**Cordless robotic pool cleaner: product brief**

**Who needs it, and why**
- Owners of private pools who want floor and walls scrubbed and vacuumed without a trailing cable.
- One adult lowers it in, lifts it out and empties it.

**What it must do**
- Clean a pool floor of 80 m² on one charge, and climb tiled or lined walls.
- Run for 1.25 h, drawing 42 W at 10.8 V nominal.
- Hold 2.5 litres of debris, up to 1 kg wet, and catch grit of 0.2 mm and larger.
- Let the owner empty it from above and renew worn scrubbing parts, all without tools.

**Limits**
- Storage: a shelf space of 450 x 450 mm, 250 mm high.
- Mass: at most 6.5 kg dry.
- Handle: carries 120 N, the pull when it is lifted out full of water.
- Sealing: IP68 at 2 m depth.
- Environment: chlorinated and salt pools, and strong sun.
- Safety: a child's test finger, 8.6 mm across, must not touch the pump's moving parts, even with the filter taken out.
- Charging: our stock 19 V adapter, with a 5.5 x 2.1 mm barrel plug.

**Volume and cost**
- 20,000 a year.
- Factory cost of at most €120, for a shelf price of €399. Tooling is paid back within two years, so pieces that can share a tool should.

**Who makes it**
- We are a plastics moulder with a hand assembly line.
- We have no two-colour moulding presses.
- Machined metal is bought by the piece, so it must earn its place.

The designer's answer:

**What the brief comes to**

- Energy: 42 W x 1.25 h = 52.5 Wh.
- Pressure at 2 m: 0.02 MPa.
- Lifting: 120 N, so 60 N an arm.
- Climbing: the weight left under water must stay below what friction holds.

**Decisions**

1. **The brushes are the wheels.** Separate wheels would add drives and take width from the scrubbing. Two full-width rollers, 84 mm across, do both jobs. Each is split in the middle, so the robot steers by running its sides at different speeds. At 45 rpm it covers π x 0.084 x 45 = 11.9 m/min. A swath of 0.25 m for 83 minutes gives 247 m², 3.1 times the floor, which leaves room for overlap.

2. **Two gearmotors, not four.** A motor for each roller would double the gearmotors and their sealed shafts, against the cost aim. One brushed gearmotor a side drives one roller by a T5 belt (the front one on the right, the rear one on the left), and a T10 belt takes the motion to the other. Rated torque at the rollers is 0.8 x 30/14 = 1.7 N·m a side. Dry, at a friction of 0.6, the brushes slip at 5.5 x 9.81 x 0.6 / 2 x 0.042 = 0.68 N·m, so the motor is strong enough.

3. **Belts without tensioners.** The journal has 0.2 mm of radial play in its bush, and the bush 0.1 in the side plate. Each roller axis therefore stands 0.3 mm past the belt's length, and the fitted belts take up that play. Guards stand 1.5 mm from the long belt, whose teeth are 2.5 high, and 0.6 mm from the short one, whose teeth are 1.2 high. Neither can jump on a 14-tooth pulley. This saves adjusters and labour.

4. **One dry box in the middle.** Separate cans would each need seals and wet leads. The gearmotors lie tail to tail in a box 238 mm long, with battery and board above them and the pump motor between.
   - The cover squeezes a 3 mm cord into a 2.25 mm groove, under 16 screws. At 2 m, water presses it on with about 0.02 x 237 x 67 = 318 N inside the cord.
   - Each turning shaft passes two lip seals.
   - A steel bracket takes each gearmotor's peak of 1.3 N·m to two blind bosses 47.5 mm apart, 27 N each. No gearmotor screw pierces the wall.
   - The box is flame-retardant PC-ABS because it holds lithium cells.

5. **A propeller that blows upward.** The filter needs much flow at little pressure, which suits a propeller. With a pitch of 41 mm, 2,500 rpm and 2,760 mm² of blade annulus, the flow without slip is 17 m³/h; I count on 12. The jet's thrust is 1000 x 0.00333² / 0.00276 = 4.0 N, and it presses the brushes on the wall. The motor gives 0.09 N·m, against an estimated need of 0.08. The drag of the two lip seals isn't shown to fit in that 0.01 and has to be measured; if it doesn't, the pump needs a stronger motor, as less pitch would cost thrust that the climb needs. An aluminium flange earns its cost: it centres motor and seals, and leads heat into the stream.

6. **Two baskets beside the box.** One 2.5 litre basket above it, with the pump's 70 mm duct through it, would be 46 mm deep even over the tub's full 259 x 225 mm. The 197 mm body would grow to 243, close to the shelf's 250, and the space beside the box would stay empty. Two baskets of about 1.45 litres fill the space fore and aft instead. Water enters each through a floor slot, lifts a silicone flap and leaves through 0.18 mm mesh. The flap keeps debris in when the basket is lifted.

7. **Foam makes it climb.** Five closed-cell blocks (two in the grip, one over the battery, two in the side covers) displace 0.59 litres, or 5.8 N. I estimate that 2.2 N of weight remains. At a friction of 0.6 the jet alone holds 2.4 N; inlet suction should raise that to 3.3. Without the foam, nearly 8 N would pull it down.

8. **A handle that folds and floods.** Upright it stands 360 mm above the floor, too tall for the shelf, so it folds. Its arms turn on acetal bushes. With 60 N acting 9 mm beyond the socket, a bush sees 0.54 N·m, about 3 MPa. A rubber washer squeezed from 4 to 3.2 mm holds the chosen angle. Grip and arms have vents and drains, so hardly any air stays trapped to upset the trim.

9. **Access and fingers.** With the handle upright and two latches slid in, both lids swing 96 degrees and the baskets lift out. The outlet's vanes and ring leave at most 7.2 mm. Bars round the duct leave about 7.5 mm when a basket is out, and a ring welded to their lower ends keeps them from spreading. Each brush ring is open along one line and buttoned to its tube, so it changes by hand. Soaked sponge is too weak to hold a button, so each foam band is glued to a 3 mm TPE sleeve that is buttoned the same way. A 12 mm gap in the sponge lets a finger reach the buttons. A new band is soaked first, since the sponge is stiff when dry.

10. **Supply and leads.** Six 18650 cells of 3.0 Ah give 10.8 x 6.0 = 65 Wh. The board has a 15 A fuse and limits each gearmotor to 2 A and the pump to 8.3 A. Only the switch and lamp leads run in the wet, to M8 sockets in the box's cover. The charging socket stands on a turret under the lids, with a screw cap. There are no hoses.

**Making**

- **Shared moulds:** the layout repeats after half a turn. Side plates, side covers, belt covers, lids, latches and baskets need one mould for each kind. Both shell halves come from one mould, with an insert for the lamp's window. One TPE mould makes a roller's five brush rings and its sleeve together.
- **Hard outer pieces:** moulded ASA, for the sun; the lamp's lens is acrylic. Walls are mostly 2 to 2.5 mm, with about 1 degree of draft. Without two-colour presses, blue trims and soft pads are separate pieces.
- **Chassis and roller tubes:** moulded ABS.
- **Pulleys, bushes and roller caps:** moulded acetal, for wet running.
- **Propeller:** glass-filled nylon.
- **Baskets:** PP moulded over die-cut mesh.
- **Soft pieces:** moulded TPE, TPU, EPDM and silicone. Flat seals and pads are die-cut; floats and foam bands are sawn.
- **Metal:** turned flange and axles, stamped motor brackets. The axles earn their cost by carrying the inner ends of the split rollers.
- **Control board:** 1.6 mm FR4, 82 x 58 mm.
- **Bought:** motors, battery, belts, bearings, lip seals, switch, lamp, water probe, relief valve, sockets and fasteners.

**Assembly and service**

1. Fit gearmotors, bearings and shaft seals in the box, then the tray with board and battery.
2. Fit pump and sockets to the cover, plug in the leads, close the box and test it with air.
3. Fit the propeller. Stick the two neck seals in the tub, then set the box in it.
4. Button the sleeves to the roller tubes and glue the foam bands round them, then add caps and brush rings. Screw on the right side plate; add rollers and axles, then the left plate.
5. Fit pulleys, belts and belt covers, then the two lead plugs and the trim float.
6. Screw the grille to the bridge, then weld the ring under its bars, since it covers those screws. Add the bridge with its latches, then baskets, shell halves and side covers.
7. Build the handle round its floats and bolt it on.

Two screws a side open a belt cover for service.

**Check against the brief**

- Shelf space: met, about 390 x 390 x 197 mm folded.
- Mass: estimated at 5.5 kg; to be weighed.
- 1.25 h at 42 W: met by the sum, with a tenth held back: 10.8 x 6.0 x 0.9 / 42 = 1.39 h. Cells of 2.6 Ah would stop after 72 minutes. Those of 3.0 Ah cost more, and any added grams count against the climb.
- 80 m²: speed suffices; coverage to be tested.
- Walls: to be tested. The margin is thin. In sea water, 2.5% denser, only about 0.9 N of weight remains (0.2 N until the last bubbles leave), and the robot relies on the jet to stay down. These sums are for empty baskets: debris may add only 3.3 - 2.2 = 1.1 N under water. What a 1 kg wet load weighs there has to be worked out; if more, the pump needs more thrust, as more foam would float the empty robot in the sea.
- Debris: 2.5 litres met, with 2.9. The 1 kg load is to be tested.
- Grit of 0.2 mm: met at the mesh. Two 1.8 mm air slits in each lid's rib may let some back into the pool; to be tested. If they do, they need mesh over them.
- No tools: met for emptying, brush rings and foam bands. Closed bands would need a side plate off; on their sleeves they open and button by hand. How well the glue holds soaked sponge has to be tested.
- 120 N on the handle: to be tested.
- IP68 at 2 m: to be tested.
- Salt, chlorine and sun: to be tested.
- Test finger at the pump: met at the outlet, and by the sums with a basket out. Standing free, the bars' lower 15 mm would bend 3 mm under 10 N sideways and let the finger in. Tied by the ring, they bend 10 x 15³ / (192 x 2200 x 1.7) = 0.05 mm, so the gaps stay at 7.5. How hard a push the ring's welds stand is to be tested. The drain windows toward the belts have only a soft flap, and 9 mm would admit the finger. A 2 mm rib halves each, leaving (9 - 2) / 2 = 3.5 mm; draining is slower for it.
- Adapter: its plug fits the 5.5 x 2.1 mm socket, which is rated 24 V. Charging at 1.8 A and 12.6 V draws at least 1.8 x 12.6 / 19 = 1.2 A; whether the stock adapter gives that has to be asked.
- €120: not costed; parts and labour must be priced before release. Shared moulds, brushed motors, two drives and fixed belt centres serve it.
- Tooling paid back in two years: not shown. The moulds' price has to be set against the margin on 40,000 robots.

design.py (build123d, millimetres) builds the pieces and their assembly, and ends with product, the parts list, where each made piece names the folder of its shop programs. Part 1 of 3:

FILE: design.py
"""Cordless robotic pool cleaner: two belt-driven pairs of brush rollers, a propeller pump, two filter baskets and a float handle."""

import math
from bisect import bisect
from functools import cache
from itertools import accumulate

from build123d import *


# ---- Moulding
WALL, THIN = 2.5, 2.0
DRAFT, DEEP_DRAFT = math.tan(math.radians(1)), math.tan(math.radians(0.7))
SHUT_DRAFT = math.tan(math.radians(3.5))  # on the edges of openings, where the mould's halves shut on each other
FILLET, RIB_FILLET = 1.2, 0.9  # inside corners between walls, and at the roots of ribs
GAP = 0.3  # between covers, and in moulded running fits
PILOT = {2.2: 1.75, 2.9: 2.3, 3.5: 2.8}  # for tapping screws
CLEAR = {2.2: 2.5, 2.9: 3.2, 3.5: 3.8, 3: 3.4, 4: 4.4}

# ---- Axes
BELT_PLAY = 0.3  # each axis stands this much past its belt's length: the fitted belts take up the running play, and pull
ROLLER_Y, ROLLER_R = 145 + BELT_PLAY, 42
ROLLER_Z = ROLLER_R
PIVOT_Z, HANDLE_TILT, HANDLE_SWING = 157, 53, 95
HINGE_Y, HINGE_Z, LID_SWING = 132.5, 174, 96
PEG_Z, PEG_T, PEG_W, PEG_ROOT, PEG_TIP = 105.5, 6.5, 10.4, 176.5, 195  # flat blades on round necks

# ---- Shell: z, half width, half length, fullness of the plan
SKIN = [(70, 166, 141, 11), (95, 168, 141, 10), (101, 168.5, 141, 10), (114, 169.5, 139, 9), (130, 170, 143, 7.5), (144, 169.5, 147, 6.2), (151, 168.5, 145.5, 5.8),
        (168, 164.5, 139.5, 5), (179, 161.5, 134.5, 4.5), (202, 154, 122, 4)]
ARCH = [(-170, 60), (-170, 75), (-141, 75, 10), (-113, 95.5, 14), (113, 95.5, 14), (141, 75, 10), (170, 75), (170, 60)]
TAB_X, TAB_Z = 49, 168.5
PANEL = [(-42, 151.4), (42, 151.4), (58, 171), (-58, 171)]
VENT = [(-42.5, 151.6), (-34, 144.5, 4), (34, 144.5, 4), (42.5, 151.6)]
VENT_Y, VENT_Z, VENT_PEG_X, VENT_PITCH, VENT_HOLE = 142.5, 148, 47, 5.2, 2.0
EAR_X, EAR_SCREWS = 146, [(-102, 108), (-102, 136)]
COLLAR_D = 25
RIM_CHAMFER, CORNER_Y = 0.8, 128.6  # the top rim and the lower corners end blunt inside
LENS, LENS_T = (11.6, 3.8, 0.6, -134, 169.8), 1.2  # the lamp's window, at one corner of the rear: width, height, radius, x and z

# ---- Corner trims: outline in x and z; then z and the front's distance at each of TRIM_STATIONS
TRIM = [(99, 121.5, 4), (123, 142, 10), (164, 145, 0), (164, 87, 0), (136, 87, 4)]
TRIM_BEVEL = [(90, 121.5, 6), (121, 142.6, 10), (164, 145.6, 0), (164, 83.5, 0), (134, 83.5, 5)]
TRIM_STATIONS = (94, 118, 142, 166)
TRIM_FACE = [(82, 138, 140, 141, 134), (100, 139, 142.5, 144.5, 138), (118, 140, 145, 147.5, 141), (129, 140.5, 146, 148, 140), (139, 140, 144.5, 142, 127), (150, 138, 141, 134, 112)]
POCKET_Y, TRIM_SCREWS = 127, [(116, 122), (135, 104)]
BUMPER_X, BUMPER_Z, BUMPER_W, BUMPER_H, BUMPER_PEG = 148.5, 113.5, 6.4, 32, 13.6

# ---- Lids: y, height on the centre line, x and height of the crease, height at CROWN_X
CROWN = [(2, 193.6, 127, 197, 184.5), (-28, 193.4, 125, 196.4, 184), (-58, 191.8, 120, 193.8, 182), (-88, 188.6, 112, 189.2, 179.8), (-118, 184.2, 104, 183.8, 178.4), (-148, 179, 98, 178.6, 177)]
CROWN_X = 175
SCOOP, SCOOP_Y, SCOOP_Z, SCOOP_TILT = [(-50, 6), (-43, -66, 9), (43, -66, 9), (50, 6)], -46, 192.4, 9.5
SKIRT = [(6, 215), (-36, 215), (-28, 186), (-21.5, 180.1), (6, 178.5)]
OUTLET_R, DUCT_R, VANES = 41.5, 33, 18
LATCH_X0, LATCH_X1, LATCH_W, LATCH_TRAVEL, LEDGE_Z = 80, 127, 11, 10, 191
LEDGE_RELIEF = 0.8  # one ledge stands back from the gate's scar on the other lid
HINGE_PIN = (3, 20)

# ---- Side covers: outline in y and z; x of the face at y = 0 against z
COVER = [(0, 149), (-119, 145.5, 25), (-143, 131, 10), (-139, 77, 13), (139, 77, 13), (143, 131, 10), (119, 145.5, 25)]
SHIELD, SHIELD_R, COVER_X = [(172, 72), (176, 88), (177, 112), (176, 134), (169.5, 153)], 600, 152.3
COVER_PANEL = [(-98, 133, 3), (-106, 120, 6), (-90, 88, 3), (90, 88, 3), (106, 120, 6), (98, 133, 3)]
COVER_SLOT = [(-5.5, 117, 5.4), (-5.5, 90, 2), (-3, 84, 2), (-9, 70), (9, 70), (3, 84, 2), (5.5, 90, 2), (5.5, 117, 5.4)]
PAD = [(-90, 134, 3), (-103, 134, 6), (-114, 123, 10), (-100, 86.5, 5), (-76, 86.5, 3), (-94, 115, 20)]
COVER_SCREWS, WELL_D = [(-103, 122), (-90, 95)], 7.2
SIDE_FLOAT, SIDE_FLOAT_AT = (65, 65, 32), (-50.5, 112)  # wedged in the cover's hollow, between the tower and a screw's boss

# ---- Belt covers: outline in y and z
BELT_CASE = [(-174.5, 12.5, 29), (174.5, 12.5, 29), (174.5, 72, 29), (100, 72, 6), (90, 69.5, 6), (-90, 69.5, 6), (-100, 72, 6), (-174.5, 72, 29)]
BELT_FACE = [*BELT_CASE[:3], (94, 72, 6), (84, 64.5, 6), (-84, 64.5, 6), (-94, 72, 6), BELT_CASE[-1]]  # the bevel widens between the noses
BELT_FIELD = [(-84, 74), (-108, 42, 30), (-84, 10), (84, 10), (108, 42, 30), (84, 74)]  # and the face is sunk there
BELT_SEAM_X, BELT_COVER_X, BELT_POST_X, BELT_SCREWS = 141, 173, 157, [(-83, 48), (83, 48)]
BELT_WELL_D, BELT_SLOT = 8, 0.7  # the cover's second socket is a slot, this much longer each way
PULLEY_GUARD_R, PINION_GUARD_R = 24.9, 12.3  # guards stand closer to each belt than its teeth are high, so it can't jump

# ---- Handle, drawn upright about its pivot. Grip: x, underside, top, half width, fullness above and below
GRIP = [(0, 148.5, 200, 21.5, 2.2, 3), (36, 148.5, 200.5, 22, 2.2, 2.8), (72, 148.5, 203, 26.8, 2.2, 2.2), (110, 146.6, 199, 26, 2.1, 2), (149.5, 145, 194, 24.5, 2, 2)]
NOTCH, NOTCH_SPREAD = [(-84, 211), (-60, 199, 6), (-47, 175.5, 11), (47, 175.5, 11), (60, 199, 6), (84, 211)], 20  # it widens toward both sides
PALM = [(147, 110, 52, 16), (158, 108, 30, 6)]  # a sunk panel under the grip, with bevelled edges: z, length, width, radius
GRIP_Z, GRIP_X = 169.5, GRIP[-1][0]
GRIP_SCREWS = [(0, -10), (0, 10), *[(x, y) for x in (-138, 138) for y in (-16.5, 16.5)]]
GRIP_DRAINS, GRIP_VENTS = (83, -3), [(98, -26), (98, 26)]
CROWN_VENT, ARM_VENTS, ARM_DRAIN_Z = (78, 2), [(16.5, angle) for angle in (-25, 25, 90, 155, 205)], 16  # the handle floods at every tilt
FLOAT_X, FLOAT_D, FLOAT_L = 74, 44, 54
# Arm: x and z of the inner face, x and z of the outer face, half width, fullness
ARM = [(176.5, -14, 180.5, -14, 3, 3), (175, -12.4, 182, -12.4, 7, 3.5), (174.3, -7.5, 182.7, -7.5, 12, 4), (174, 0, 183, 0, 14, 4), (172.5, 40, 183, 40, 15.5, 4), (170.5, 80, 182.5, 80, 17.5, 3.4),
       (167.5, 112, 181.5, 118, 20, 3), (163, 132, 178.5, 154, 23.5, 2.6), (157, 141.5, 170.5, 179, 25.4, 2.2), (152.5, 144.3, 159, 191, 25, 2), (149.8, 145, 149.8, 194, 24.5, 2)]
ARM_SEAM = [(178.5, -20), (178.5, 0), (177.8, 40), (176.5, 80), (174.5, 115), (170, 143), (163.5, 165), (157.5, 183), (153.5, 194), (151, 200)]
ARM_SCREWS = [(33, 174.9, 4.8), (81, 173.8, 4.8), (130, 170, 7.4)]  # z, x of the head's seat, width of its well
ARM_PAD_X, PIVOT_D, PIVOT_FLANGE_X = 173.5, 12, 180.3
PIVOT_SEAT_X, PIVOT_NUT, PIVOT_SCREW_X, WASHER_D, WASHER_BORE, WASHER_T, WASHER_GAP = 163.5, (5, 8), 179, 21, 14.4, 4, 3.2
COLLAR_L, COLLAR_KEY = 13.3, (2, 2.5)
BUSH_FLAT = 7.1  # a flat on the pivot bush's flange keeps the gate's scar off the arm

# ---- Chassis
PLATE_X, DECK_Z, FLOOR_Z = 129.5, 174.5, 16
PLATE_OUT = PLATE_X + WALL
TUB = [(-112.5, DECK_Z), (-111.3, 80, 4), (-98, 80, 2), (-96.7, FLOOR_Z, 10), (96.7, FLOOR_Z, 10), (98, 80, 2), (111.3, 80, 4), (112.5, DECK_Z)]
DECK = [(-PLATE_X, 115), (-100, 124, 60), (-58, 130.8), (-50, 130.8), (-50, 121), (50, 121), (50, 130.8), (58, 130.8), (100, 124, 60), (PLATE_X, 115)]
TUB_SCREWS = [(y * s, z) for y, z in ((72, 20.5), (103, 84.5)) for s in (-1, 1)]
INLET_Y, INLET_L, INLET_W, LIP_Z, RAMP_PITCH, RAMPS = 70, 150, 16, 12.3, 18, 9
NECK_Z, NECK_SEAL, NECK_SEAL_T, NECK_SEAL_GAP = 27, (3.4, 7.4), 3, 2  # the seal lies round the neck's fillet
TOWER_X, TOWER_W, TOWER_Z = 157, 15, (91, 171)
BARREL_D, BARREL_FLAT, BARREL_L, SWITCH_L, PANEL_DEPTH, LEAD_D = 12, 11.2, 16.5, 10.5, 12, 3.2
KNOB_X, KNOB_FLANGE_X, KNOB_SHAFT, KNOB_SEAT, SWITCH_TURN = 165.5, 170.4, 6, 9, 60
LAMP, LAMP_Z, LAMP_SCREWS, LAMP_NOTCH_Y = (95, 111, 6), 171.2, (80, 90), 51  # its ends in y, and its thickness
PANEL_X = TOWER_X - WALL
DRAIN_Y, DRAIN_Z, DRAIN_SCREWS = 42, 39, [(-12, 19.5), (12, 19.5)]
FLAP_T, FLAP_HOLE, DRAIN_ROOT, DRAIN_LIFT = 1, 3.2, 15.5, 25
DRAIN_FLAP = [(-20, -17, 3), (20, -17, 3), (20, 25, 3), (-20, 25, 3)]
BRIDGE_Y, BRIDGE_POSTS, BRIDGE_POST_Z, DUCT_Z = 45.5, [(x, y) for x in (-56, 56) for y in (-22, 22)], 148, 152
GUARD_BARS, GUARD_Z, GRILLE_RING_R = 24, 137, 26.5
GUARD_RING = (35.3, 39.7, 2)  # inner and outer radius, and height: it passes round the pump's flange
LATCH_SEAT_Z, LATCH_BOSS_X, OUTLET_SCREW_R = 188.5, 108, 38.5

# ---- Baskets: z, half length, near and far side
BASKET = [(FLOOR_Z + WALL + NECK_SEAL_GAP, 104, 49.5, 88), (DECK_Z + THIN, 117, 46.5, 105)]
BASKET_LIFT, BASKET_RIM, SHUT_GAP = 170, 113, 0.1
CHIMNEY_Z, FLAP_SCREWS, MESH_T = 32, [(x, -54.6) for x in (-60, 0, 60)], 0.5
FLAP_L, FLAP_Y, FLAP_ROOT, FLAP_LIFT = 160, (-82, -51.6), -58.5, 60
FLAP_PLATE_T, FLAP_HINGE, FLAP_STRIP_T, FLAP_BAR = 3, (2.2, 0.7), 2, (5.8, 3)
SIDE_MESH = [(-95.5, -4, 3), (95.5, -4, 3), (95.5, 127, 3), (-95.5, 127, 3)]
WINDOW_Z, WINDOW_W, WINDOW_PITCH = [(42, 100), (106, 164)], 42, 47

# ---- Rollers
SLEEVE_D = 47  # rings and the bands' sleeves are stretched over the tube
TUBE_D, DISC_D, DISC_X, RING_L, BAND_D, BAND_L, FINS = 48, 53, 3, 20, 83, 23, 16
BAND_X, BAND_NOTCH = DISC_X + 4 * RING_L, 12  # the notch lets a finger reach the sleeve's buttons
RING_X = [DISC_X + k * RING_L for k in range(4)] + [BAND_X + BAND_L]
TUBE_X = RING_X[-1] + RING_L
STUD_TURN, BUTTON_D, BUTTON_Z, LAP = 180 / FINS, 3, (5, 15), 3.1  # a ring is open at one row of studs, and its two laps are buttoned to the tube
FLOOD_R, FLOOD_D, FLOOD_HOLES = 18.3, 5, 8
JOURNAL_D, JOURNAL_X, BUSH_D, SPLINE_X = 21, PLATE_X + 7.5, 25, TUBE_X - 2
CAP_X, HOOK_W, HOOK_Z, BUSH_KEY = 0.2, 6, 11.5, 2.4
AXLE_D, AXLE_L, AXLE_BORE, AXLE_CHAMFER, HUB_X = 7.94, 340.2, 8.2, 0.8, 163

# ---- Belts to DIN 7721: pitch, pitch line over the pulley, tooth height, tooth width at its root, back
T5, T10 = (5, 0.42, 1.2, 2.65, 1.0), (10, 0.93, 2.5, 5.3, 2.0)
PINION_TEETH, WHEEL_TEETH, PULLEY_TEETH = 14, 30, 14
PINION_Y = -0.55
SHORT_X, LONG_X, FLANGE_T, PINION_FLANGE_R, PINION_FLAT, IDLER_FLANGE_R = (138, 149), (150.5, 167.5), 1.5, 12, 11.2, 24.2

# ---- Motor box
BOX_X, BOX_Y, BOX_Z, BOX_WALL, RIM_X, RIM_Y = 119, 34, (FLOOR_Z + WALL, 118), 3, 128, 43.5
LID_Z = BOX_Z[1] + BOX_WALL
BOX_SPRUE, COVER_RIB_H = (15, 0), 5
RIM_SCREWS = [(42 * k - 105, y) for k in range(6) for y in (-39.5, 39.5)] + [(x, y) for x in (-124.3, 124.3) for y in (-28, 28)]
BOX_SCREWS = [(-19, 82), (19, 82)]
CORD, GROOVE_W, GROOVE_H = 3, 4, 2.25
MOTOR_X, MOTOR_PCD, MOTOR_BOSS, NOSE_D, NOSE_X, SHAFT_D, SHAFT_FLAT = 110.8, 31, (12, 6), 21.6, 135, 8, 7
BRACKET_T, BRACKET_HALF, BRACKET_H, TONGUE_HALF, FOOT_W, FOOT_L, FOOT_DROP, FOOT_HOLE = 1.52, 28, 17, 16.5, 8.5, 14, 6, 8.5
FOOT_SCREWS = [(MOTOR_X - FOOT_HOLE, PINION_Y + s * (BRACKET_HALF - FOOT_W / 2)) for s in (-1, 1)]
BEARING_X, BEARING_D, SEAT_DRILL, SEAL_W, PILOT_X, PILOT_DRILL, PILOT_REAM = 119, 16, 15.5, 5, 113.4, 11.7, 12.03
PUMP_Z, PUMP_D, PUMP_L, PUMP_BOSS, PUMP_HOLES, PUMP_SHAFT, PUMP_FLAT = 130, 42, 66, (17.5, 4.5), 29, 5, 4.5  # the 775 frame
PUMP_FLANGE_D, PUMP_FLANGE_T, PUMP_SPIGOT, PUMP_NECK, PUMP_SEAL_D = 69, 6, (42.6, 45, 1.5), (19.2, 16.5), 12
PUMP_SEAL_Z, PUMP_RING, PUMP_GROOVE_H = PUMP_BOSS[1] + 0.2, (48, 2), 1.5
FLANGE_SCREW_R, FLANGE_SCREWS = 31, 4
PROP_Z, PROP_H, PROP_R, BLADES, BLADE_SWEEP = 157, 8, 31, 4, 70  # pitch 41: about 12 m3/h at 2500 rpm, for 0.08 N m
GLAND_SEAL, GLAND_GAP = 1.5, 1.2
FITTINGS = {"switch": (101, -15), "lamp": (101, 15), "probe": (79, -15), "valve": (79, 15)}
BULKHEAD_H, LEAD_PLUG_H = 12, 18
PORT_X, PORT_Z, PORT_R = 60, 173.5, 11  # the charging socket stands on a turret, under the lids
TRAY_Z, TRAY_RIB_X = 62, 48
PACK, PACK_X = (70, 56, 38), -68
TRIM_FLOAT, TRIM_FLOAT_X = (56, 56, DECK_Z - WALL - LID_Z), -91  # its lift cancels the battery's lean
PAD_T, PAD_GAP, BATTERY_PAD = 10, 7, [(-25, -15, 4), (25, -15, 4), (25, 15, 4), (-25, 15, 4)]
BOARD, BOARD_R, BOARD_X, BOARD_Z = (82, 58, 1.6), 4, 72.5, 70
BOARD_HOLES = [(x, y) for x in (-36.5, 36.5) for y in (-24.5, 24.5)]
PLUGS = {"battery": (-35, 8), "pump": (-35, -10), "left drive": (-25, 24), "right drive": (-25, -24), "thermistor": (27, 25), "charger": (36, 15), "lamp": (36, 4), "probe": (36, -7),
         "switch": (36, -16)}

O, X, Y, Z = Vector(0, 0, 0), Vector(1, 0, 0), Vector(0, 1, 0), Vector(0, 0, 1)
SIDE, FRONT = Plane.YZ, Plane.XZ  # heights along +x and along -y
CUT = Mode.SUBTRACT


# ---- Features that many pieces use

def outline(corners, grow=0.0, height=0.0):
    """A closed outline through corners (u, v) or (u, v, radius), grown outward."""
    points = [Vector(c[0], c[1], height) for c in corners]
    hand = math.copysign(1, sum(p.cross(q).Z for p, q in zip(points, points[1:] + points[:1])))
    bends = []
    for corner, before, here, after in zip(corners, points[-1:] + points[:-1], points, points[1:] + points[:1]):
        a, b = (here - before).normalized(), (after - here).normalized()
        here += (a + b).cross(Z) * (hand * grow / (1 + a.dot(b)))
        angle = math.atan2(a.cross(b).Z, a.dot(b))
        radius = max(corner[2] + grow * math.copysign(1, angle * hand), 0.3) if len(corner) > 2 and corner[2] else 0
        leg = radius * math.tan(abs(angle) / 2)
        bends.append((here - a * leg, a, here + b * leg, radius))
    edges = []
    for (start, way, end, radius), following in zip(bends, bends[1:] + bends[:1]):
        if radius:
            edges.append(Edge.make_tangent_arc(start, way, end))
        edges.append(Edge.make_line(end, following[0]))
    return Wire(edges)


def oblong(u0, u1, v0, v1, radius=0.0):
    return [(u0, v0, radius), (u1, v0, radius), (u1, v1, radius), (u0, v1, radius)]


def centred(width, height, radius=0.0, u=0.0, v=0.0):
    return oblong(u - width / 2, u + width / 2, v - height / 2, v + height / 2, radius)


def stepped(corners, levels, plane=Plane.XY):
    """An outline carried through levels (height, growth): drafts, bevels and steps."""
    return Solid.make_loft([plane * outline(corners, grow, height) for height, grow in levels], ruled=True)


def drafted(corners, start, end, plane=Plane.XY, draft=DRAFT, grow=0.0):
    """An extrusion that narrows from start to end."""
    if not draft:
        return Solid.extrude(plane * Face(outline(corners, grow, start)), plane.z_dir * (end - start))
    return stepped(corners, [(start, grow), (end, grow - draft * abs(end - start))], plane)


def slab(corners, start, end, plane=Plane.XY, grow=0.0):
    return drafted(corners, start, end, plane, 0, grow)


def block(x0, x1, y0, y1, z0, z1):
    return slab(oblong(x0, x1, y0, y1), z0, z1)


def turned(profile, at=O, way=Z):
    """A profile of (radius, height) revolved about way."""
    face = Face(Wire.make_polygon([(r, 0, h) for r, h in profile]))
    return Plane(at, z_dir=way) * Solid.revolve(face, 360, Axis.Z)


def rod(d, start, end, at=O, way=Z, draft=0.0):
    """A round pin or hole, d across at its end and wider toward its start."""
    return turned([(0, start), (d / 2 + draft * abs(end - start), start), (d / 2, end), (0, end)], at, way)


def boss(d, start, end, at=O, way=Z):
    return rod(d, start, end, at, way, DEEP_DRAFT)


def pilot(screw, mouth, floor, at=O, way=Z):
    """The cored hole of a tapping screw, with a lead-in."""
    r, step = PILOT[screw] / 2, math.copysign(0.6, floor - mouth)
    return turned([(0, mouth), (screw / 2, mouth), (r, mouth + step), (r - abs(floor - mouth) * 0.009, floor), (0, floor)], at, way)


def d_shaft(d, flat, start, end):
    return rod(d, start, end) & block(-d, d, -d, flat - d / 2, min(start, end), max(start, end))


def d_bore(d, flat, tight, wide):
    """The seat of a D shaft, with a draft from its tight end."""
    return rod(d + 0.06, wide, tight, draft=0.009) & drafted(oblong(-d, d, -d, flat - d / 2 + 0.03), tight, wide, draft=-0.009)


def flat_at(part, axis, level):
    """The largest flat face at that level."""
    return part.faces().filter_by(axis).filter_by_position(axis, level - 0.01, level + 0.01).sort_by(SortBy.AREA)[-1]


def inside_corners(part, axis, *levels):
    """The edges where walls stand on the floors at those levels."""
    def walled(edge, up):
        return any(part.is_inside(edge @ 0.4 + up * 0.03 + (edge % 0.4).cross(up) * side) for side in (-0.1, 0.1))
    floors = [face for level in levels for face in part.faces().filter_by(axis).filter_by_position(axis, level - 0.01, level + 0.01)]
    return ShapeList(edge for floor in floors for edge in floor.edges() if walled(edge, floor.normal_at()))


def polar(radius, degrees):
    return radius * math.cos(math.radians(degrees)), radius * math.sin(math.radians(degrees))


def blend(rows, count, measured):
    """Rows at even steps on curves that never overshoot; the first columns, as many as measured, give the step."""
    steps = [math.dist(a[:measured], b[:measured]) for a, b in zip(rows, rows[1:])]
    rates = [[(v - u) / h for u, v in zip(a, b)] for a, b, h in zip(rows, rows[1:], steps)]
    slopes = [rates[0], *([2 * p * q / (p + q) if p * q > 0 else 0 for p, q in zip(a, b)] for a, b in zip(rates, rates[1:])), rates[-1]]
    run, out = [0, *accumulate(steps)], []
    for i in range(count):
        s = run[-1] * i / (count - 1)
        k = min(bisect(run, s), len(steps)) - 1
        t, h = (s - run[k]) / steps[k], steps[k]
        out.append([(1 + 2 * t) * (1 - t) ** 2 * a + t * (1 - t) ** 2 * h * p + t * t * (3 - 2 * t) * b + t * t * (t - 1) * h * q
                    for a, b, p, q in zip(rows[k], rows[k + 1], slopes[k], slopes[k + 1])])
    return out


def bow(centre, across, up, fullness, count=10):
    """Half of a full oval, from centre + across over centre + up to centre - across; its flanks lean in by the draft."""
    width, height = across.length, up.length
    lean = min(1.5 * DRAFT * height / width, 0.3)
    fine = []
    for k in range(241):
        c, s = polar(1, k * 0.75)
        rise = s ** (2 / fullness) if 0 < k < 240 else 0
        fine.append(complex((1 - lean * rise) * math.copysign(abs(c) ** (2 / fullness), c) * width, rise * height))
    run = [0, *accumulate(abs(b - a) for a, b in zip(fine, fine[1:]))]
    spots = [(bisect(run, s := run[-1] * k / count) - 1, s) for k in range(1, count)]
    points = [fine[0], *(fine[i] + (fine[i + 1] - fine[i]) * ((s - run[i]) / (run[i + 1] - run[i])) for i, s in spots), fine[-1]]
    ways = [(up * way - across * lean).normalized() * (run[-1] / count) for way in (1, -1)]
    return Edge.make_spline([centre + across * (p.real / width) + up * (p.imag / height) for p in points], ways, parameters=list(range(count + 1)), scale=False)


def curve(*points):
    return Edge.make_spline(list(points), parameters=list(range(len(points)))) if len(points) > 2 else Edge.make_line(*points)


def closed(edges, *points):
    """The edges, closed by straight lines through the points."""
    way = [edges[-1] @ 1, *points, edges[0] @ 0]
    return Wire([*edges, *(Edge.make_line(a, b) for a, b in zip(way, way[1:]))])


def both_sides(*shapes):
    return [*shapes, *(s.mirror(Plane.YZ) for s in shapes)]


def both_ends(*shapes):
    return [*shapes, *(s.rotate(Axis.Z, 180) for s in shapes)]


# ---- The sculpted outer bodies

@cache
def skin(inset=0.0):
    """The front half of the body."""
    rows, sections = blend(SKIN, 30, 1), []
    for k, (z, half_width, half_length, fullness) in enumerate(rows):
        below, above = rows[max(k - 1, 0)], rows[min(k + 1, len(rows) - 1)]
        lean = [math.hypot(1, (above[i] - below[i]) / (above[0] - below[0])) for i in (1, 2)]
        sections.append(closed([bow(Vector(0, 1, z), X * (half_width - inset * lean[0]), Y * -(half_length + 1 - inset * lean[1]), fullness, 24)]))
    return Solid.make_loft(sections)


@cache
def crown(drop=0.0):
    """All that lies under the top of the front lid."""
    sections = []
    for y, middle, crease_x, crease_z, edge_z in CROWN:
        at = lambda x, z: Vector(x, y, z - drop)
        flank = [(CROWN_X, edge_z), ((CROWN_X + crease_x) / 2, (edge_z + crease_z) / 2 + 0.5), (crease_x, crease_z)]
        field = [(crease_x * t, middle + (crease_z - middle) * abs(t) ** 3) for t in (1, 0.67, 0.33, 0, -0.33, -0.67, -1)]
        edges = [curve(*(at(x, z) for x, z in points)) for points in (flank, field, [(-x, z) for x, z in flank[::-1]])]
        sections.append(closed(edges, at(-CROWN_X, 60), at(CROWN_X, 60)))
    return Solid.make_loft(sections)


def scoop(grow=0.0):
    floor = Plane((0, SCOOP_Y, SCOOP_Z), x_dir=X, z_dir=Z.rotate(Axis.X, SCOOP_TILT))
    return stepped(SCOOP, [(-grow, grow / 3), (6 - grow, 12 + grow / 3)], floor)


@cache
def trim_face(inset=0.0):
    return Solid.make_loft([closed([curve(*(Vector(x, inset - y, z) for x, y in zip(TRIM_STATIONS, ys)))], (TRIM_STATIONS[-1], -100, z), (TRIM_STATIONS[0], -100, z))
                            for z, *ys in blend(TRIM_FACE, 12, 1)])


@cache
def shield(inset=0.0):
    """All that lies behind the face of the right side cover."""
    profile = closed([Edge.make_spline([Vector(x - inset, 0, z) for x, z in SHIELD])], (120, 0, SHIELD[-1][1]), (120, 0, SHIELD[0][1]))
    axis = Axis((SHIELD[2][0] - SHIELD_R, 0, 0), Z)
    return Solid.revolve(Face(profile).rotate(axis, -17), 34, axis)


@cache
def grip_body(inset=0.0):
    """The grip with its notch, or the room in it, which runs past both ends."""
    sections = []
    for x, low, top, half, full_top, full_low in blend([(-x, *rest) for x, *rest in GRIP[:0:-1]] + GRIP, 17, 1):
        centre = Vector(x * (1 + inset / 300), 0, GRIP_Z)
        sections.append(Wire([bow(centre, Y * (half - inset), Z * (top - GRIP_Z - inset), full_top), bow(centre, Y * (inset - half), Z * (low - GRIP_Z + inset), full_low)]))
    notch = [FRONT * outline([(x + math.copysign(spread, x), *rest) for x, *rest in NOTCH], inset, y) for y, spread in ((-30, NOTCH_SPREAD), (0, 0), (30, NOTCH_SPREAD))]
    body = Solid.make_loft(sections) - Solid.make_loft(notch)
    rim = [edge for edge in body.edges() if edge.geom_type == GeomType.BSPLINE and edge.center().Z > GRIP_Z + 3 and abs(edge.center().X) < NOTCH[-1][0]]
    return body if inset else body.fillet(2.5, rim)


@cache
def arm_body(inset=0.0):
    """The right arm, or the room in it."""
    rows = [list(row) for row in (ARM[2 if inset > 1.5 else 1 if inset else 0:])]
    rows[-1][0] = rows[-1][2] = rows[-1][0] + inset
    rows[-2][0] += inset * 0.7
    sections = []
    for x0, z0, x1, z1, half, fullness in blend([(*row[:4], row[4] * 2, row[5]) for row in rows], 44, 5):
        inner, outer = Vector(x0, 0, z0), Vector(x1, 0, z1)
        centre, up = (inner + outer) / 2, (outer - inner) / 2
        up -= up.normalized() * inset
        across = Y * (half / 2 - inset)
        sections.append(Wire([bow(centre, up, across, fullness), bow(centre, -up, -across, fullness)]))
    return Solid.make_loft(sections)


def arm_inside(shift=0.0):
    """All that lies on the inner side of the arm's seam."""
    seam = Edge.make_spline([Vector(x + shift, -80, z) for x, z in ARM_SEAM])
    top, low = ARM_SEAM[-1], ARM_SEAM[0]
    return Solid.extrude(Face(closed([seam], (top[0] + shift, -80, 260), (60, -80, 260), (60, -80, -80), (low[0] + shift, -80, -80))), Y * 160)


# ---- Shell, lids and trims

def trim_pocket(grow, floor):
    return drafted(TRIM, 160, floor, FRONT, grow=grow + DRAFT * (160 - floor))


def trim_bevel(grow=0.0):
    return Solid.make_loft([FRONT * outline(corners, more + grow, y - grow) for corners, more, y in ((TRIM, 0.1, 135.5), (TRIM_BEVEL, 0.3, 143), (TRIM_BEVEL, 0.6, 157))], ruled=True)


def pin_seats(grow=0.0):
    r = HINGE_PIN[0] / 2 + 0.1
    seat = [(-HINGE_Y - r, HINGE_Z - r, r - 0.01), (-125, HINGE_Z - r), (-125, HINGE_Z + r), (-HINGE_Y - r, HINGE_Z + r, r - 0.01)]
    return slab(seat, -55.3 - grow, 55.3 + grow, SIDE, grow)


def cover_room(grow):
    return slab(COVER, COVER_X - GAP, 200, SIDE, grow)


def side_opening(grow=0.0):
    """All that is open under the right wing."""
    start = COVER_X - THIN - grow
    return (slab(COVER, start, 220, SIDE, GAP + grow) + block(start, 220, -160, 5, 30, 100)) & block(0, 230, -CORNER_Y - grow, 10, 0, 160)


@cache
def make_shell_half():
    with BuildPart() as shell:
        add(skin() & crown(WALL + GAP))
        add(skin(WALL), mode=CUT)
        chamfer([edge for edge in shell.edges(Select.NEW) if edge.length > 100 and edge.center().Z > HINGE_Z and edge.center().Y < -50], RIM_CHAMFER)
        add(both_sides(side_opening()), mode=CUT)
        # The wall thickens behind the trims, the vent and the hinge pins
        backs = [*both_sides(trim_pocket(WALL + GAP, POCKET_Y - WALL) + trim_bevel(THIN)), block(-52, 52, -150, -VENT_Y, VENT_Z - 7, VENT_Z + 7),
                 *both_sides(drafted(oblong(TAB_X - 2, 57, HINGE_Z - 4, HINGE_Z + 4.9), 145, HINGE_Y - 1.5, FRONT))]
        add([back & skin(1) for back in backs])
        add(block(-200, 200, -GAP / 2, 5, 50, 210), mode=CUT)
        add(slab(ARCH, -5, 160, FRONT), mode=CUT)
        # Pockets for the trims, and the openings behind the side covers
        pocket = trim_pocket(GAP, POCKET_Y)
        add(both_sides(pocket.fillet(RIB_FILLET, flat_at(pocket, Axis.Y, -POCKET_Y).edges())), mode=CUT)
        add(both_sides(trim_bevel()), mode=CUT)
        add(both_sides(cover_room(GAP), block(COVER_X - GAP, 200, -160, 5, 50, 100)), mode=CUT)
        add(both_sides(slab(SKIRT, 150, 180, SIDE, GAP), rod(COLLAR_D + GAP, 150, 180, (0, 0, PIVOT_Z), X)), mode=CUT)
        # Sunk panel, vent slot and its pegs
        add(slab(PANEL, 130, 160, FRONT) - skin(0.7), mode=CUT)
        add(drafted(VENT, 150, 140, FRONT, grow=0.15), mode=CUT)
        add([boss(3, VENT_Y + 0.5, VENT_Y - 3, (x, 0, VENT_Z), -Y) for x in (-VENT_PEG_X, VENT_PEG_X)])
        # Notch for the lid's tab, and seats for its pins
        add([block(-TAB_X - GAP, TAB_X + GAP, -150, -120, TAB_Z - GAP, 190), rod(18.4, -TAB_X - GAP, TAB_X + GAP, (0, -HINGE_Y, HINGE_Z), X)], mode=CUT)
        add(pin_seats(), mode=CUT)
        # A shelf stiffens each wing
        shelf = slab([(134, -140), (180, -140), (180, -17), (152, -17), (135, -110)], 160, 170) & drafted(oblong(130, 180, 164, 167.6), 140, 16, FRONT, 0.009)
        add(both_sides(shelf & skin(1)))
        fillet(shell.edges(Select.NEW), RIB_FILLET)
        # Ears that are screwed to the side plates
        add(both_sides(*[drafted(oblong(EAR_X - 0.2, EAR_X + 2.9, z - 6, z + 6), POCKET_Y - 1, -y - 6, FRONT, 0.009) - rod(CLEAR[3.5], EAR_X - 2, EAR_X + 5, (0, y, z), X) for y, z in EAR_SCREWS]))
        add(both_sides(*[rod(CLEAR[2.9], 120, 130, (x, 0, z), -Y) for x, z in TRIM_SCREWS], *[rod(3, 120, 130, (BUMPER_X, 0, BUMPER_Z + dz), -Y) for dz in (-BUMPER_PEG, BUMPER_PEG)]), mode=CUT)
    return shell.part


@cache
def make_rear_shell_half():
    """From the same mould, with an insert for the lamp's window."""
    with BuildPart() as shell:
        add(make_shell_half())
        add(drafted(centred(*LENS), 135, 112, FRONT, grow=0.25) - skin(LENS_T), mode=CUT)
        add(drafted(centred(*LENS), 135, 112, FRONT, grow=-0.5) - skin(WALL + 0.2), mode=CUT)
    return shell.part


@cache
def make_lens():
    with BuildPart() as lens:
        add(drafted(centred(*LENS), 135, 112, FRONT, grow=0.2) & skin())
        add(skin(LENS_T), mode=CUT)
    return lens.part


def lid_room(drop):
    """What lies under the lid's plate."""
    return crown(drop).cut(scoop(drop), *both_sides(drafted(oblong(LATCH_X1 - 14, LATCH_X1 + drop, -LATCH_W / 2 - 1 - drop, 9, 3), 200, LEDGE_Z - drop * 0.8, draft=SHUT_DRAFT, grow=0.4)))


TAB = [(-129, 181.5), (-134.5, 181.2), (-138.3, 176.5), (-140, 171.5), (-139.4, TAB_Z), (-137.6, TAB_Z), (-137.4, 171.5), (-136.2, 175.3), (-133.4, 178.7), (-129, 180.2)]


@cache
def make_lid():
    with BuildPart() as lid:
        add(skin(0.6) & crown())
        add(scoop(), mode=CUT)
        add(lid_room(WALL).cut(*[skirt - skin(WALL + 0.4) for skirt in both_sides(slab(SKIRT, 150, 174, SIDE))]), mode=CUT)
        add(block(-200, 200, -GAP / 2, 5, 50, 210), mode=CUT)
        # The tab is the hinge: two webs at each end take a pin
        add(slab(TAB, -TAB_X, TAB_X, SIDE))
        web = [(-105.5, 177), (-105.5, 184.4), (-134, 180), (-137.6, 175), (-138, HINGE_Z - 3.2), (-HINGE_Y + 3.2, HINGE_Z - 3.2, 3), (-123, DECK_Z + 0.4), (-116.5, DECK_Z + 0.4), (-114.5, 177)]
        add(both_sides(*[(slab(web, x - 4, x + 1, SIDE) & drafted(oblong(x - 2.8, x - 0.02, -145, -100), 185, 170, draft=DEEP_DRAFT)) - scoop(1.2) for x in (TAB_X, TAB_X - 11)]))
        fillet([edge for edge in lid.edges(Select.NEW) if abs((edge @ 0 - edge @ 1).X) < 0.3 and abs(edge.center().X) < TAB_X - 1], RIB_FILLET)
        add(both_sides(rod(HINGE_PIN[0] - 0.08, TAB_X - 14, TAB_X + 1, (0, -HINGE_Y, HINGE_Z), X)), mode=CUT)
        # A rib shuts on the basket's rim, closer than the mesh, and keeps it on its seal; two slits at its highest points let the air out so that the robot sinks
        rim = oblong(-BASKET[1][1] - 1, BASKET[1][1] + 1, -BASKET[1][3] - 1, -BASKET[1][2] + 1, 9)
        foot = BASKET[1][0] + SHUT_GAP
        slits = both_sides(drafted(centred(1.8, 8, 0, 104, -BASKET[1][2] + 1), foot - 1, 200))
        add(drafted(rim, foot, 200, draft=-DEEP_DRAFT, grow=0.7).cut(drafted(rim, foot, 200, draft=DEEP_DRAFT, grow=-0.7), *slits) & crown(1.2) - scoop(1.2))
        # Openings for the outlet and the latches, which slide over the ledges
        add(rod(2 * (OUTLET_R + GAP), 180, 200), mode=CUT)
        add(both_sides(drafted(oblong(LATCH_X0 - GAP, LATCH_X1, -LATCH_W / 2 - 0.8, LATCH_W / 2 + 0.8, 5.5), 200, LEDGE_Z),
                       drafted(oblong(LATCH_X0, LATCH_X1 - LATCH_TRAVEL + GAP, -LATCH_W / 2 - 0.5, LATCH_W / 2 + 0.5, 5), 200, 185)), mode=CUT)
        add(drafted(oblong(1 - LATCH_X1, -LATCH_X0 - 10, -GAP / 2 - LEDGE_RELIEF, 5), LEDGE_Z + 1, 185), mode=CUT)
    return lid.part


@cache
def make_latch():
    tail, nose = LATCH_X0 + LATCH_TRAVEL + GAP, LATCH_X1 - 0.6
    body = oblong(tail, nose - LATCH_TRAVEL, -LATCH_W / 2, LATCH_W / 2, 5)
    with BuildPart() as latch:
        add(stepped(oblong(tail, nose, -LATCH_W / 2, LATCH_W / 2, 5), [(LEDGE_Z + SHUT_GAP, -1.5), (LEDGE_Z + 1.1, 0), (193.4, -0.04), (194.2, -1)]))  # its lead-in draws the lids down
        add(drafted(body, LEDGE_Z + 1.1, LATCH_SEAT_Z, grow=-0.1))
        add(drafted(body, LATCH_SEAT_Z, 192, grow=-1.7), mode=CUT)
        add(stepped(oblong(nose - 11, nose - 5, -4, 4, 1), [(194, 0), (196, -1.2)]))  # thumb ridge
        add([boss(6, 192.5, LATCH_SEAT_Z - WALL - 0.7, (LATCH_BOSS_X, 0, 0)), boss(3.6, 192.5, LATCH_SEAT_Z - WALL, (LATCH_BOSS_X - 12, 0, 0))])
        add(pilot(2.9, LATCH_SEAT_Z - WALL - 0.7, 192.9, (LATCH_BOSS_X, 0, 0)), mode=CUT)
    return latch.part


@cache
def make_outlet_grille():
    top = CROWN[0][1]
    vane = [(8, DECK_Z), (DUCT_R + 1, DECK_Z), (DUCT_R + 1, top), (DUCT_R - 1.5, top - 1.5), (DUCT_R - 4.5, 182), (8, 180)]
    with BuildPart() as grille:
        with BuildSketch(Plane.XZ):
            Polygon((DUCT_R - 0.3, DECK_Z), (DUCT_R + 1.8, DECK_Z), (DUCT_R + 2.2, top - 2.2), (OUTLET_R, top - 2.2), (OUTLET_R, top - 0.2), (DUCT_R + 3, top + 0.7), (DUCT_R + 0.3, top + 0.2), align=None)
            Polygon((0, 181), (0, 183), (6, 182.5), (9.6, 180.5), (10, DECK_Z), (8, DECK_Z), (7.7, 179.3), (5.4, 180.6), align=None)
            with Locations((GRILLE_RING_R, DECK_Z)):  # a low ring keeps a child's finger out
                Polygon((-0.7, 0), (0.7, 0), (0.5, 5), (-0.5, 5), align=None)
        revolve(axis=Axis.Z)
        add(boss(3, 181.5, DECK_Z))  # under the hub, takes the sprue
        blade = slab(vane, -1, 1, FRONT) & drafted(oblong(8.6, 40, -0.9, 0.9), DECK_Z, top + 1, draft=0.012)
        with PolarLocations(0, VANES):
            add(blade)
        with PolarLocations(OUTLET_SCREW_R, 3, 30):
            add([boss(5.4, top - 2, DECK_Z), drafted(oblong(-4.5, -1, -1.9, 1.9), top - 2, DECK_Z, draft=DEEP_DRAFT)])
            add(pilot(2.9, DECK_Z, top - 2.4), mode=CUT)
    return grille.part


@cache
def make_vent_strip():
    with BuildPart() as strip:
        with BuildSketch():
            RectangleRounded(2 * VENT_PEG_X + 8, 12, 2)
            for row, (z, count) in enumerate(((2.7, 15), (0.4, 14), (-1.9, 13))):
                with Locations((0, z)), GridLocations(VENT_PITCH, 0, count, 1):
                    Circle(VENT_HOLE / 2, mode=CUT)
            with GridLocations(2 * VENT_PEG_X, 0, 2, 1):
                Circle(1.6, mode=CUT)
        extrude(amount=1.2)
    return strip.part


def trim_blank(inset):
    notch = oblong(BUMPER_X - BUMPER_W / 2 - 0.6, 170, BUMPER_Z - BUMPER_H / 2 - 0.6, BUMPER_Z + BUMPER_H / 2 + 0.6, 3.6)
    back = [(POCKET_Y - 1, -inset)] if inset else [(POCKET_Y, -0.5), (POCKET_Y + 0.5, 0)]  # its edge is broken for the pocket's fillet
    body = stepped(TRIM, [*back, (155, -inset - 0.5)], FRONT) & trim_face(inset)
    edge = oblong(COVER_X - GAP, 180, 70, 150)
    return body.cut(drafted(notch, POCKET_Y - 2, 155, FRONT, -DRAFT, inset), drafted(edge, POCKET_Y - 2, 155, FRONT, -DRAFT, inset))


@cache
def make_right_trim():
    with BuildPart() as trim:
        add(trim_blank(0))
        room = trim_blank(THIN)
        add(room.fillet(THIN / 2, room.faces().sort_by(Axis.Y)[0].edges()), mode=CUT)
        for x, z in TRIM_SCREWS:
            add(boss(6, 150, POCKET_Y, (x, 0, z), -Y) & trim_face(1))
            add(pilot(2.9, POCKET_Y, 141.5, (x, 0, z), -Y), mode=CUT)
    return trim.part


@cache
def make_left_trim():
    with BuildPart() as trim:
        add(make_right_trim())
        mirror(about=Plane.YZ, mode=Mode.REPLACE)
    return trim.part


@cache
def make_corner_bumper():
    with BuildPart() as bumper:
        add(stepped(centred(BUMPER_W, BUMPER_H, 3), [(0, 0), (14, -0.3), (16.3, -0.9), (17.5, -2.2)]))
        add(drafted(centred(BUMPER_W - 4, 22, 1), 0, 14), mode=CUT)
        with Locations((0, -BUMPER_PEG), (0, BUMPER_PEG)):
            add(turned([(0, 0), (1.45, 0), (1.45, -WALL - 0.1), (2, -WALL - 0.1), (1, -6), (0, -6)]))  # barbed
    return bumper.part


# ---- Side covers and belt covers

def cover_wells():
    return [(y * s, z) for y, z in COVER_SCREWS for s in (1, -1)]


def cover_panel(inset):
    return drafted(COVER_PANEL, 185, 160, SIDE, 0.1, 1 + inset) - shield(1.5 + inset)


def cover_slot(grow=0.0):
    return drafted(COVER_SLOT, 160, 185, SIDE, -SHUT_DRAFT, grow - 0.7)


def cover_notch(grow):
    """Room for the side plate's tower and the handle's collar."""
    return drafted(oblong(-TOWER_W, TOWER_W, 140, 170), COVER_X - 1, TOWER_X + grow, SIDE, SHUT_DRAFT, grow + 0.3) + rod(COLLAR_D + 2 * grow, COVER_X - 1, 175, (0, 0, PIVOT_Z), X, SHUT_DRAFT)


@cache
def make_side_cover():
    with BuildPart() as cover:
        add(drafted(COVER, COVER_X, 185, SIDE, 2 * DRAFT) & shield())
        face = cover.faces().sort_by(Axis.X)[-1]
        fillet(face.edges(), 2.2)
        add(cover_panel(0), mode=CUT)
        room = drafted(COVER, COVER_X - 1, 185, SIDE, 2 * DRAFT, -WALL) & shield(WALL)
        add(room.fillet(FILLET, room.faces().sort_by(Axis.X)[-1].edges()) - cover_panel(WALL), mode=CUT)
        add(cover_slot(), mode=CUT)
        add(cover_notch(GAP), mode=CUT)
        for y, z in cover_wells():  # the pads hide these screws
            add(boss(WELL_D + 3.4, 180, COVER_X, (0, y, z), X) & shield(2))
            add([boss(WELL_D, 180, COVER_X + THIN, (0, y, z), X), rod(CLEAR[3.5], 150, 160, (0, y, z), X)], mode=CUT)
    return cover.part


@cache
def make_side_float():
    """It makes the robot so light under water that the pump's thrust holds it on a wall."""
    with BuildPart() as foam:
        Box(*SIDE_FLOAT, align=(Align.CENTER, Align.CENTER, Align.MIN))
    return foam.part


@cache
def make_front_pad():
    with BuildPart() as pad:
        add(drafted(PAD, 160, 185, SIDE, 2 * DRAFT, 0.3) & shield(-1.7))
        fillet(pad.faces().sort_by(Axis.X)[-1].edges(), 0.9)
        add(shield(-0.05), mode=CUT)
        for y, z in COVER_SCREWS:
            r = WELL_D / 2  # a soft plug, whose two rings are 0.5 over the well's size
            rings = [point for x in (166, 163.5) for point in ((r, x + 0.5), (r + 0.38, x), (r, x - 1.2))]
            add(turned([(1.4, 180), (r + 0.18, 180), *rings, (r - 0.4, 161.3), (1.6, 161.3)], (0, y, z), X) & shield(-1))
    return pad.part


@cache
def make_rear_pad():
    with BuildPart() as pad:
        add(make_front_pad())
        mirror(about=Plane.XZ, mode=Mode.REPLACE)
    return pad.part


def belt_drains(grow=0.0):
    """Drains below, air vents on top and three slits in each nose, all too narrow for a finger."""
    def slot(corners, end):
        return drafted(corners, BELT_SEAM_X - 1, end, SIDE, SHUT_DRAFT, grow + SHUT_DRAFT * (end - BELT_SEAM_X) / 3)
    slit = slot(centred(12, 2.8, 0, ROLLER_Y + 28, ROLLER_Z), 158)
    half = [*(slot(centred(7, 12, 0, DRAIN_Y + 12 * k, 13), HUB_X) for k in range(-1, 3)), slot(centred(5, 12, 0, 120, 71), 148),
            *(slit.rotate(Axis((0, ROLLER_Y, ROLLER_Z), X), -20 - 12 * k) for k in range(3))]
    return [*half, *(s.mirror(Plane.XZ) for s in half)]


def slotted(flank, y, z, slot):
    """A hole along x, from the (radius, x) of its flank, drawn out by slot both ways along y."""
    ends = [turned([(0, flank[0][1]), *flank, (0, flank[-1][1])], (0, y + shift, z), X) for shift in sorted({-slot, slot})]
    if not slot:
        return ends[0]
    return slab([*((x, z + r) for r, x in flank), *((x, z - r) for r, x in flank[::-1])], -y - slot, -y + slot, FRONT).fuse(*ends)


def belt_case(seam, shoulder, shoulder_x, face, face_x):
    """The cover's outside, or a body in its wall, by how far each is grown at the seam, the bevel and the face."""
    return Solid.make_loft([SIDE * outline(corners, grow, x) for corners, grow, x in ((BELT_CASE, seam, BELT_SEAM_X), (BELT_CASE, shoulder, shoulder_x), (BELT_FACE, face, face_x))], ruled=True)


def belt_room():
    """Coves ease the cover's wall into the bevel, and the bevel into the face"""
    face = BELT_COVER_X - WALL
    levels = [(0, -2.3, BELT_SEAM_X), (0, -2.7, face - 3.9), (0.05, -2.9, face - 3.1), (0.2, -3.15, face - 2.4), (0.8, -4.45, face - 0.6), (0.95, -4.9, face - 0.2), (1, -5.5, face)]
    between = lambda share: [[a + (b - a) * share for a, b in zip(*pair)] for pair in zip(BELT_CASE, BELT_FACE)]
    return Solid.make_loft([SIDE * outline(between(share), grow, x) for share, grow, x in levels], ruled=True)

@cache
def make_belt_cover():
    with BuildPart() as cover:
        add(belt_case(0, -0.4, BELT_COVER_X - 4.5, -4.4, BELT_COVER_X))
        add(drafted(BELT_FIELD, BELT_COVER_X + 1, BELT_COVER_X - 0.5, SIDE), mode=CUT)
        add(belt_room(), mode=CUT)
        add(belt_drains(), mode=CUT)
        # Each boss is a socket for its post: the round one locates the cover, the slotted one keeps it from turning
        for (y, z), slot in zip(BELT_SCREWS, (0, BELT_SLOT)):
            add(boss(BELT_WELL_D + 2 * THIN, BELT_COVER_X - 1, BELT_POST_X - 4, (0, y, z), X))
            add([boss(BELT_WELL_D, BELT_COVER_X, BELT_POST_X + THIN, (0, y, z), X), slotted([(CLEAR[3.5] / 2, 150), (CLEAR[3.5] / 2, 170)], y, z, slot),
                 slotted([(3.55, BELT_POST_X), (3.6, BELT_POST_X - 3.4), (4.2, BELT_POST_X - 4)], y, z, slot)], mode=CUT)
        for y in (-ROLLER_Y, ROLLER_Y):  # sockets for the axles
            add(boss(12.4, BELT_COVER_X - WALL, HUB_X, (0, y, ROLLER_Z), X))
        fillet(flat_at(cover.part, Axis.X, BELT_COVER_X - WALL).inner_wires().edges(), RIB_FILLET)
        add([turned([(0, BELT_COVER_X - WALL), (AXLE_BORE / 2, BELT_COVER_X - WALL), (AXLE_BORE / 2, HUB_X + 0.6), (AXLE_BORE / 2 + 0.6, HUB_X), (0, HUB_X)], (0, y, ROLLER_Z), X)
             for y in (-ROLLER_Y, ROLLER_Y)], mode=CUT)
        guard = drafted(oblong(ROLLER_Y + PULLEY_GUARD_R, ROLLER_Y + 28, ROLLER_Z - 0.9, ROLLER_Z + 0.9), BELT_COVER_X - 4, LONG_X[0] + 1, SIDE, 0.01)
        guards = [guard.rotate(Axis((0, ROLLER_Y, ROLLER_Z), X), angle) & belt_case(-1, -1.4, BELT_COVER_X - 4.8, -4.6, BELT_COVER_X - 1) for angle in (-65, 0, 65)]
        add([*guards, *(rib.mirror(Plane.XZ) for rib in guards)])
    return cover.part


# ---- Handle

@cache
def grip_shell():
    return grip_body() - grip_body(2.2)


def grip_half(side):
    return grip_shell() & block(-160, 160, -40, 40, *sorted((GRIP_Z + side * 0.05, GRIP_Z + side * 50)))


def float_ribs(side):
    """Half bulkheads at both ends of each float, parted in the middle for air and water."""
    ribs = [drafted(centred(1.4, 26, 0, x, y), GRIP_Z + side * 9, GRIP_Z + side * 40, draft=-0.01) for x in (FLOAT_X - 1.2, FLOAT_X + FLOAT_L + 1.2) for y in (-17, 17)]
    return both_sides(*ribs)


def in_grip(*features):
    return (Compound(list(features)) & grip_body(1.1)).solids()


def grip_seat(x):
    return GRIP_Z - THIN - (1.5 if x else 4)


@cache
def make_grip_top():
    with BuildPart() as grip:
        add(grip_half(1))
        add(in_grip(*float_ribs(1), *[boss(6, 200, GRIP_Z + (1.5 if x else -4), (x, y, 0)) for x, y in GRIP_SCREWS]))
        add([pilot(2.9, GRIP_Z + (1.5 if x else -4), GRIP_Z + (11.5 if x else 4.4), (x, y, 0)) for x, y in GRIP_SCREWS], mode=CUT)
        # Vents at both seams and in the crown let the air out
        add(both_sides(*[slab(centred(4.5, 10, 0, *at), GRIP_Z, GRIP_Z + 2.2) for at in GRIP_VENTS], drafted(centred(4.5, 2.4, 0.8, *CROWN_VENT), 206, 197)), mode=CUT)
    return grip.part


@cache
def make_grip_bottom():
    with BuildPart() as grip:
        add(grip_half(-1))
        add(Solid.make_loft([outline(centred(*size), 0, z) for z, *size in PALM], ruled=True) - grip_body(0.6), mode=CUT)
        add(in_grip(*[drafted(centred(2 * FLOAT_X - 8, 1.3, 0, 0, y), GRIP_Z - 3, 140, draft=-0.01) for _, y in GRIP_SCREWS[:2]]))  # stiffen the notch
        add(in_grip(*float_ribs(-1), *[boss(9.2, 140, GRIP_Z - (1.5 if x else 2.5), (x, y, 0)) for x, y in GRIP_SCREWS]))
        add(in_grip(*[drafted(centred(5.6, 6, 0, x, y + math.copysign(5, y)), GRIP_Z - 1.5, 150, draft=-0.01) for x, y in GRIP_SCREWS if x]))  # webs join the end bosses to the wall
        wells = [boss(6.2, 140, grip_seat(x), (x, y, 0)) + rod(CLEAR[2.9], 150, GRIP_Z, (x, y, 0)) for x, y in GRIP_SCREWS]
        sockets = [rod(6.3, GRIP_Z, GRIP_Z - 4, (x, y, 0)) for x, y in GRIP_SCREWS if not x]
        add(wells + sockets + both_sides(drafted(centred(8, 3.4, 1.4, *GRIP_DRAINS), 140, 156)), mode=CUT)
    return grip.part


@cache
def make_arm_inner():
    with BuildPart() as arm:
        add(arm_body() & arm_inside(-0.05))
        dome = [closed([bow(Vector(x, 0, 160), Y * (22.4 + grow), Z * (30 + grow), 2.2)], (x, -23.4 - grow, 152), (x, -30, 152), (x, -30, -20), (x, 30, -20), (x, 30, 152), (x, 23.4 + grow, 152))
                for x, grow in ((GRIP_X, 0), (190, 0.7))]
        add(arm_body(THIN) & Solid.make_loft(dome, ruled=True), mode=CUT)  # the wall thickens where the top would overhang
        # A spigot centres the grip, and the grip's screws pass the tongue
        add(turned([(19.6, GRIP_X + 1), (21.8, GRIP_X + 1), (21.7, GRIP_X - 3), (21, GRIP_X - 4), (19.8, GRIP_X - 4)], (0, 0, GRIP_Z), X))
        add(drafted(centred(41, 3.15, 0, 0, GRIP_Z), GRIP_X + 1, GRIP_X - 17, SIDE, 0.009))
        add([rod(CLEAR[2.9], GRIP_Z - 3, GRIP_Z + 3, (x, y, 0)) for x, y in GRIP_SCREWS if x > 0], mode=CUT)
        add([boss(well + 2.8, 150, seat + 1.4, (0, 0, z), X) & arm_body(1) for z, seat, well in ARM_SCREWS])
        # The pad's cone leads it over the friction washer
        add(turned([(0, ARM_PAD_X), (WASHER_D / 2 - 0.4, ARM_PAD_X), (12.3, ARM_PAD_X + 1), (12.35, ARM_PAD_X + 2.3), (0, ARM_PAD_X + 2.3)], way=X) + rod(17, ARM_PAD_X, ARM_SEAM[0][0], way=X))
        add([rod(4.4, GRIP_X - 1, GRIP_X + 3, Vector(0, *polar(*at)) + Z * GRIP_Z, X) for at in ARM_VENTS] + [rod(3.5, 170, ARM_SEAM[0][0], (0, 0, ARM_DRAIN_Z), X)], mode=CUT)
        add([boss(well, 150, seat, (0, 0, z), X) + rod(CLEAR[2.2], 160, 180, (0, 0, z), X) for z, seat, well in ARM_SCREWS] + [rod(PIVOT_D + GAP, 170, 185, way=X)], mode=CUT)
    return arm.part


@cache
def make_arm_outer():
    with BuildPart() as arm:
        add(arm_body() - arm_body(THIN) - arm_inside(0.05))
        add([boss(5, 190, seat + 1.4, (0, 0, z), X) & arm_body(1) for z, seat, _ in ARM_SCREWS] + [rod(19, ARM_SEAM[0][0], 190, way=X) & arm_body(1)])
        add([pilot(2.2, seat + 1.4, seat + 7, (0, 0, z), X) for z, seat, _ in ARM_SCREWS] + [rod(PIVOT_D + GAP, 170, 185, way=X) + rod(15.8, PIVOT_FLANGE_X, 190, way=X)], mode=CUT)
    return arm.part


@cache
def make_float():
    with BuildPart() as foam:
        Cylinder(FLOAT_D / 2, FLOAT_L, align=(Align.CENTER, Align.CENTER, Align.MIN))
    return foam.part


def collar_key(grow=0.0):
    """It keeps the collar from turning"""
    return drafted(centred(COLLAR_KEY[0], 4.6, 0, 0, 2.5 - COLLAR_D / 2), -0.5, COLLAR_KEY[1] + grow, grow=grow)


@cache
def make_pivot_collar():
    r, top = COLLAR_D / 2, COLLAR_L
    with BuildPart() as collar:
        with BuildSketch(Plane.XZ):
            spigot = [(WASHER_BORE / 2 + 0.1, top), (WASHER_BORE / 2 + 0.08, top + 2.2), (WASHER_BORE / 2 - 0.3, top + 2.6), (6.36, top + 2.6)]  # the washer is stretched over it
            Polygon((r, 0), (r - 0.2, top - 3), (WASHER_D / 2, top), *spigot, (6.3, top - THIN), (r - 3.4, top - THIN), (r - 2.1, top - 3.7), (r - 1.9, 0), align=None)
        revolve(axis=Axis.Z)
        add(collar_key(GAP), mode=CUT)
    return collar.part


@cache
def make_friction_washer():
    with BuildPart() as washer:
        with BuildSketch():
            Circle(WASHER_D / 2)
            Circle(WASHER_BORE / 2, mode=CUT)
        extrude(amount=WASHER_T)
    return washer.part


@cache
def make_pivot_bush():
    r, shoulder, seat = PIVOT_D / 2, PIVOT_FLANGE_X - PIVOT_SEAT_X, PIVOT_SCREW_X - PIVOT_SEAT_X
    with BuildPart() as bush:
        with BuildSketch(Plane.XZ):
            Polygon((2.3, 0), (r - 0.6, 0), (r - 0.1, 0.6), (r + 0.05, shoulder), (7.7, shoulder), (7.66, shoulder + 2.2), (4.3, shoulder + 2.2), (4.2, seat), (2.15, seat), align=None)
        revolve(axis=Axis.Z)
        add(block(BUSH_FLAT, 9, -9, 9, shoulder, shoulder + 3), mode=CUT)
    return bush.part


# ---- Chassis

def deck_outline():
    return [*DECK, *[(-x, -y, *r) for x, y, *r in DECK]]


def inlet(grow=0.0, y=-INLET_Y):
    return centred(INLET_L + 2 * grow, INLET_W + 2 * grow, 4 + grow, 0, y)


@cache
def make_tub():
    with BuildPart() as tub:
        add(slab(TUB, -PLATE_X, PLATE_X, SIDE))
        add(slab(deck_outline(), DECK_Z - WALL, DECK_Z))
        add(slab([(y, z + 10 * (z == DECK_Z), *r) for y, z, *r in TUB], -140, 140, SIDE, -WALL), mode=CUT)
        # Two suction slots, with a neck into the basket and a lip that is no lower than the belt cases
        add(both_ends(stepped(inlet(), [(LIP_Z, 2), (FLOOR_Z, 2.2), (FLOOR_Z + WALL, 2.2), (NECK_Z, 1.9)])))
        fillet(inside_corners(tub.part, Axis.Z, FLOOR_Z, FLOOR_Z + WALL, DECK_Z - WALL), FILLET)
        # Ramps before and behind each lip lift it over drain covers
        near, far = INLET_W / 2 + 2 - INLET_Y, -INLET_W / 2 - 2 - INLET_Y
        ramp = [(far, LIP_Z), (near, LIP_Z), (near + 20, FLOOR_Z + 1), (far - 7, FLOOR_Z + 1), (far - 14, FLOOR_Z + 3.4)]
        rib = slab(ramp, -2, 2, SIDE) & drafted(centred(1.8, 200), FLOOR_Z + 4, LIP_Z)
        add(both_ends(*[rib.translate(X * RAMP_PITCH * (k - RAMPS // 2)) for k in range(RAMPS)]))
        add(both_ends(stepped(inlet(), [(LIP_Z, 1.3), (LIP_Z + 1.3, 0.05), (FLOOR_Z, 0), (NECK_Z, 0.3)])), mode=CUT)
        add(boss(4, FLOOR_Z, LIP_Z))  # takes the sprue
        add(rod(7, FLOOR_Z + WALL, FLOOR_Z + WALL - 0.8, (*BOX_SPRUE, 0), draft=1), mode=CUT)  # room for the scar of the motor box's sprue
        for y, z in TUB_SCREWS:
            lug = [(y - 3.6, z - 3), (y + 3.6, z - 3), (y + 3.4, z + 3.4, 3.3), (y - 3.4, z + 3.4, 3.3)]
            add(both_sides(slab(lug, 100, PLATE_X, SIDE) & drafted(oblong(PLATE_X - 14, 140, -120, 120), z - 3, z + 5)))
        add(both_sides(*[pilot(3.5, PLATE_X, PLATE_X - 12, (0, y, z), X) for y, z in TUB_SCREWS]), mode=CUT)
    return tub.part


@cache
def make_neck_seal():
    """The basket's floor squeezes it, so that no dirt passes beside the neck."""
    with BuildPart() as seal:
        with BuildSketch():
            make_face(outline(inlet(NECK_SEAL[1], 0)))
            make_face(outline(inlet(NECK_SEAL[0], 0)), mode=CUT)
        extrude(amount=NECK_SEAL_T)
    return seal.part
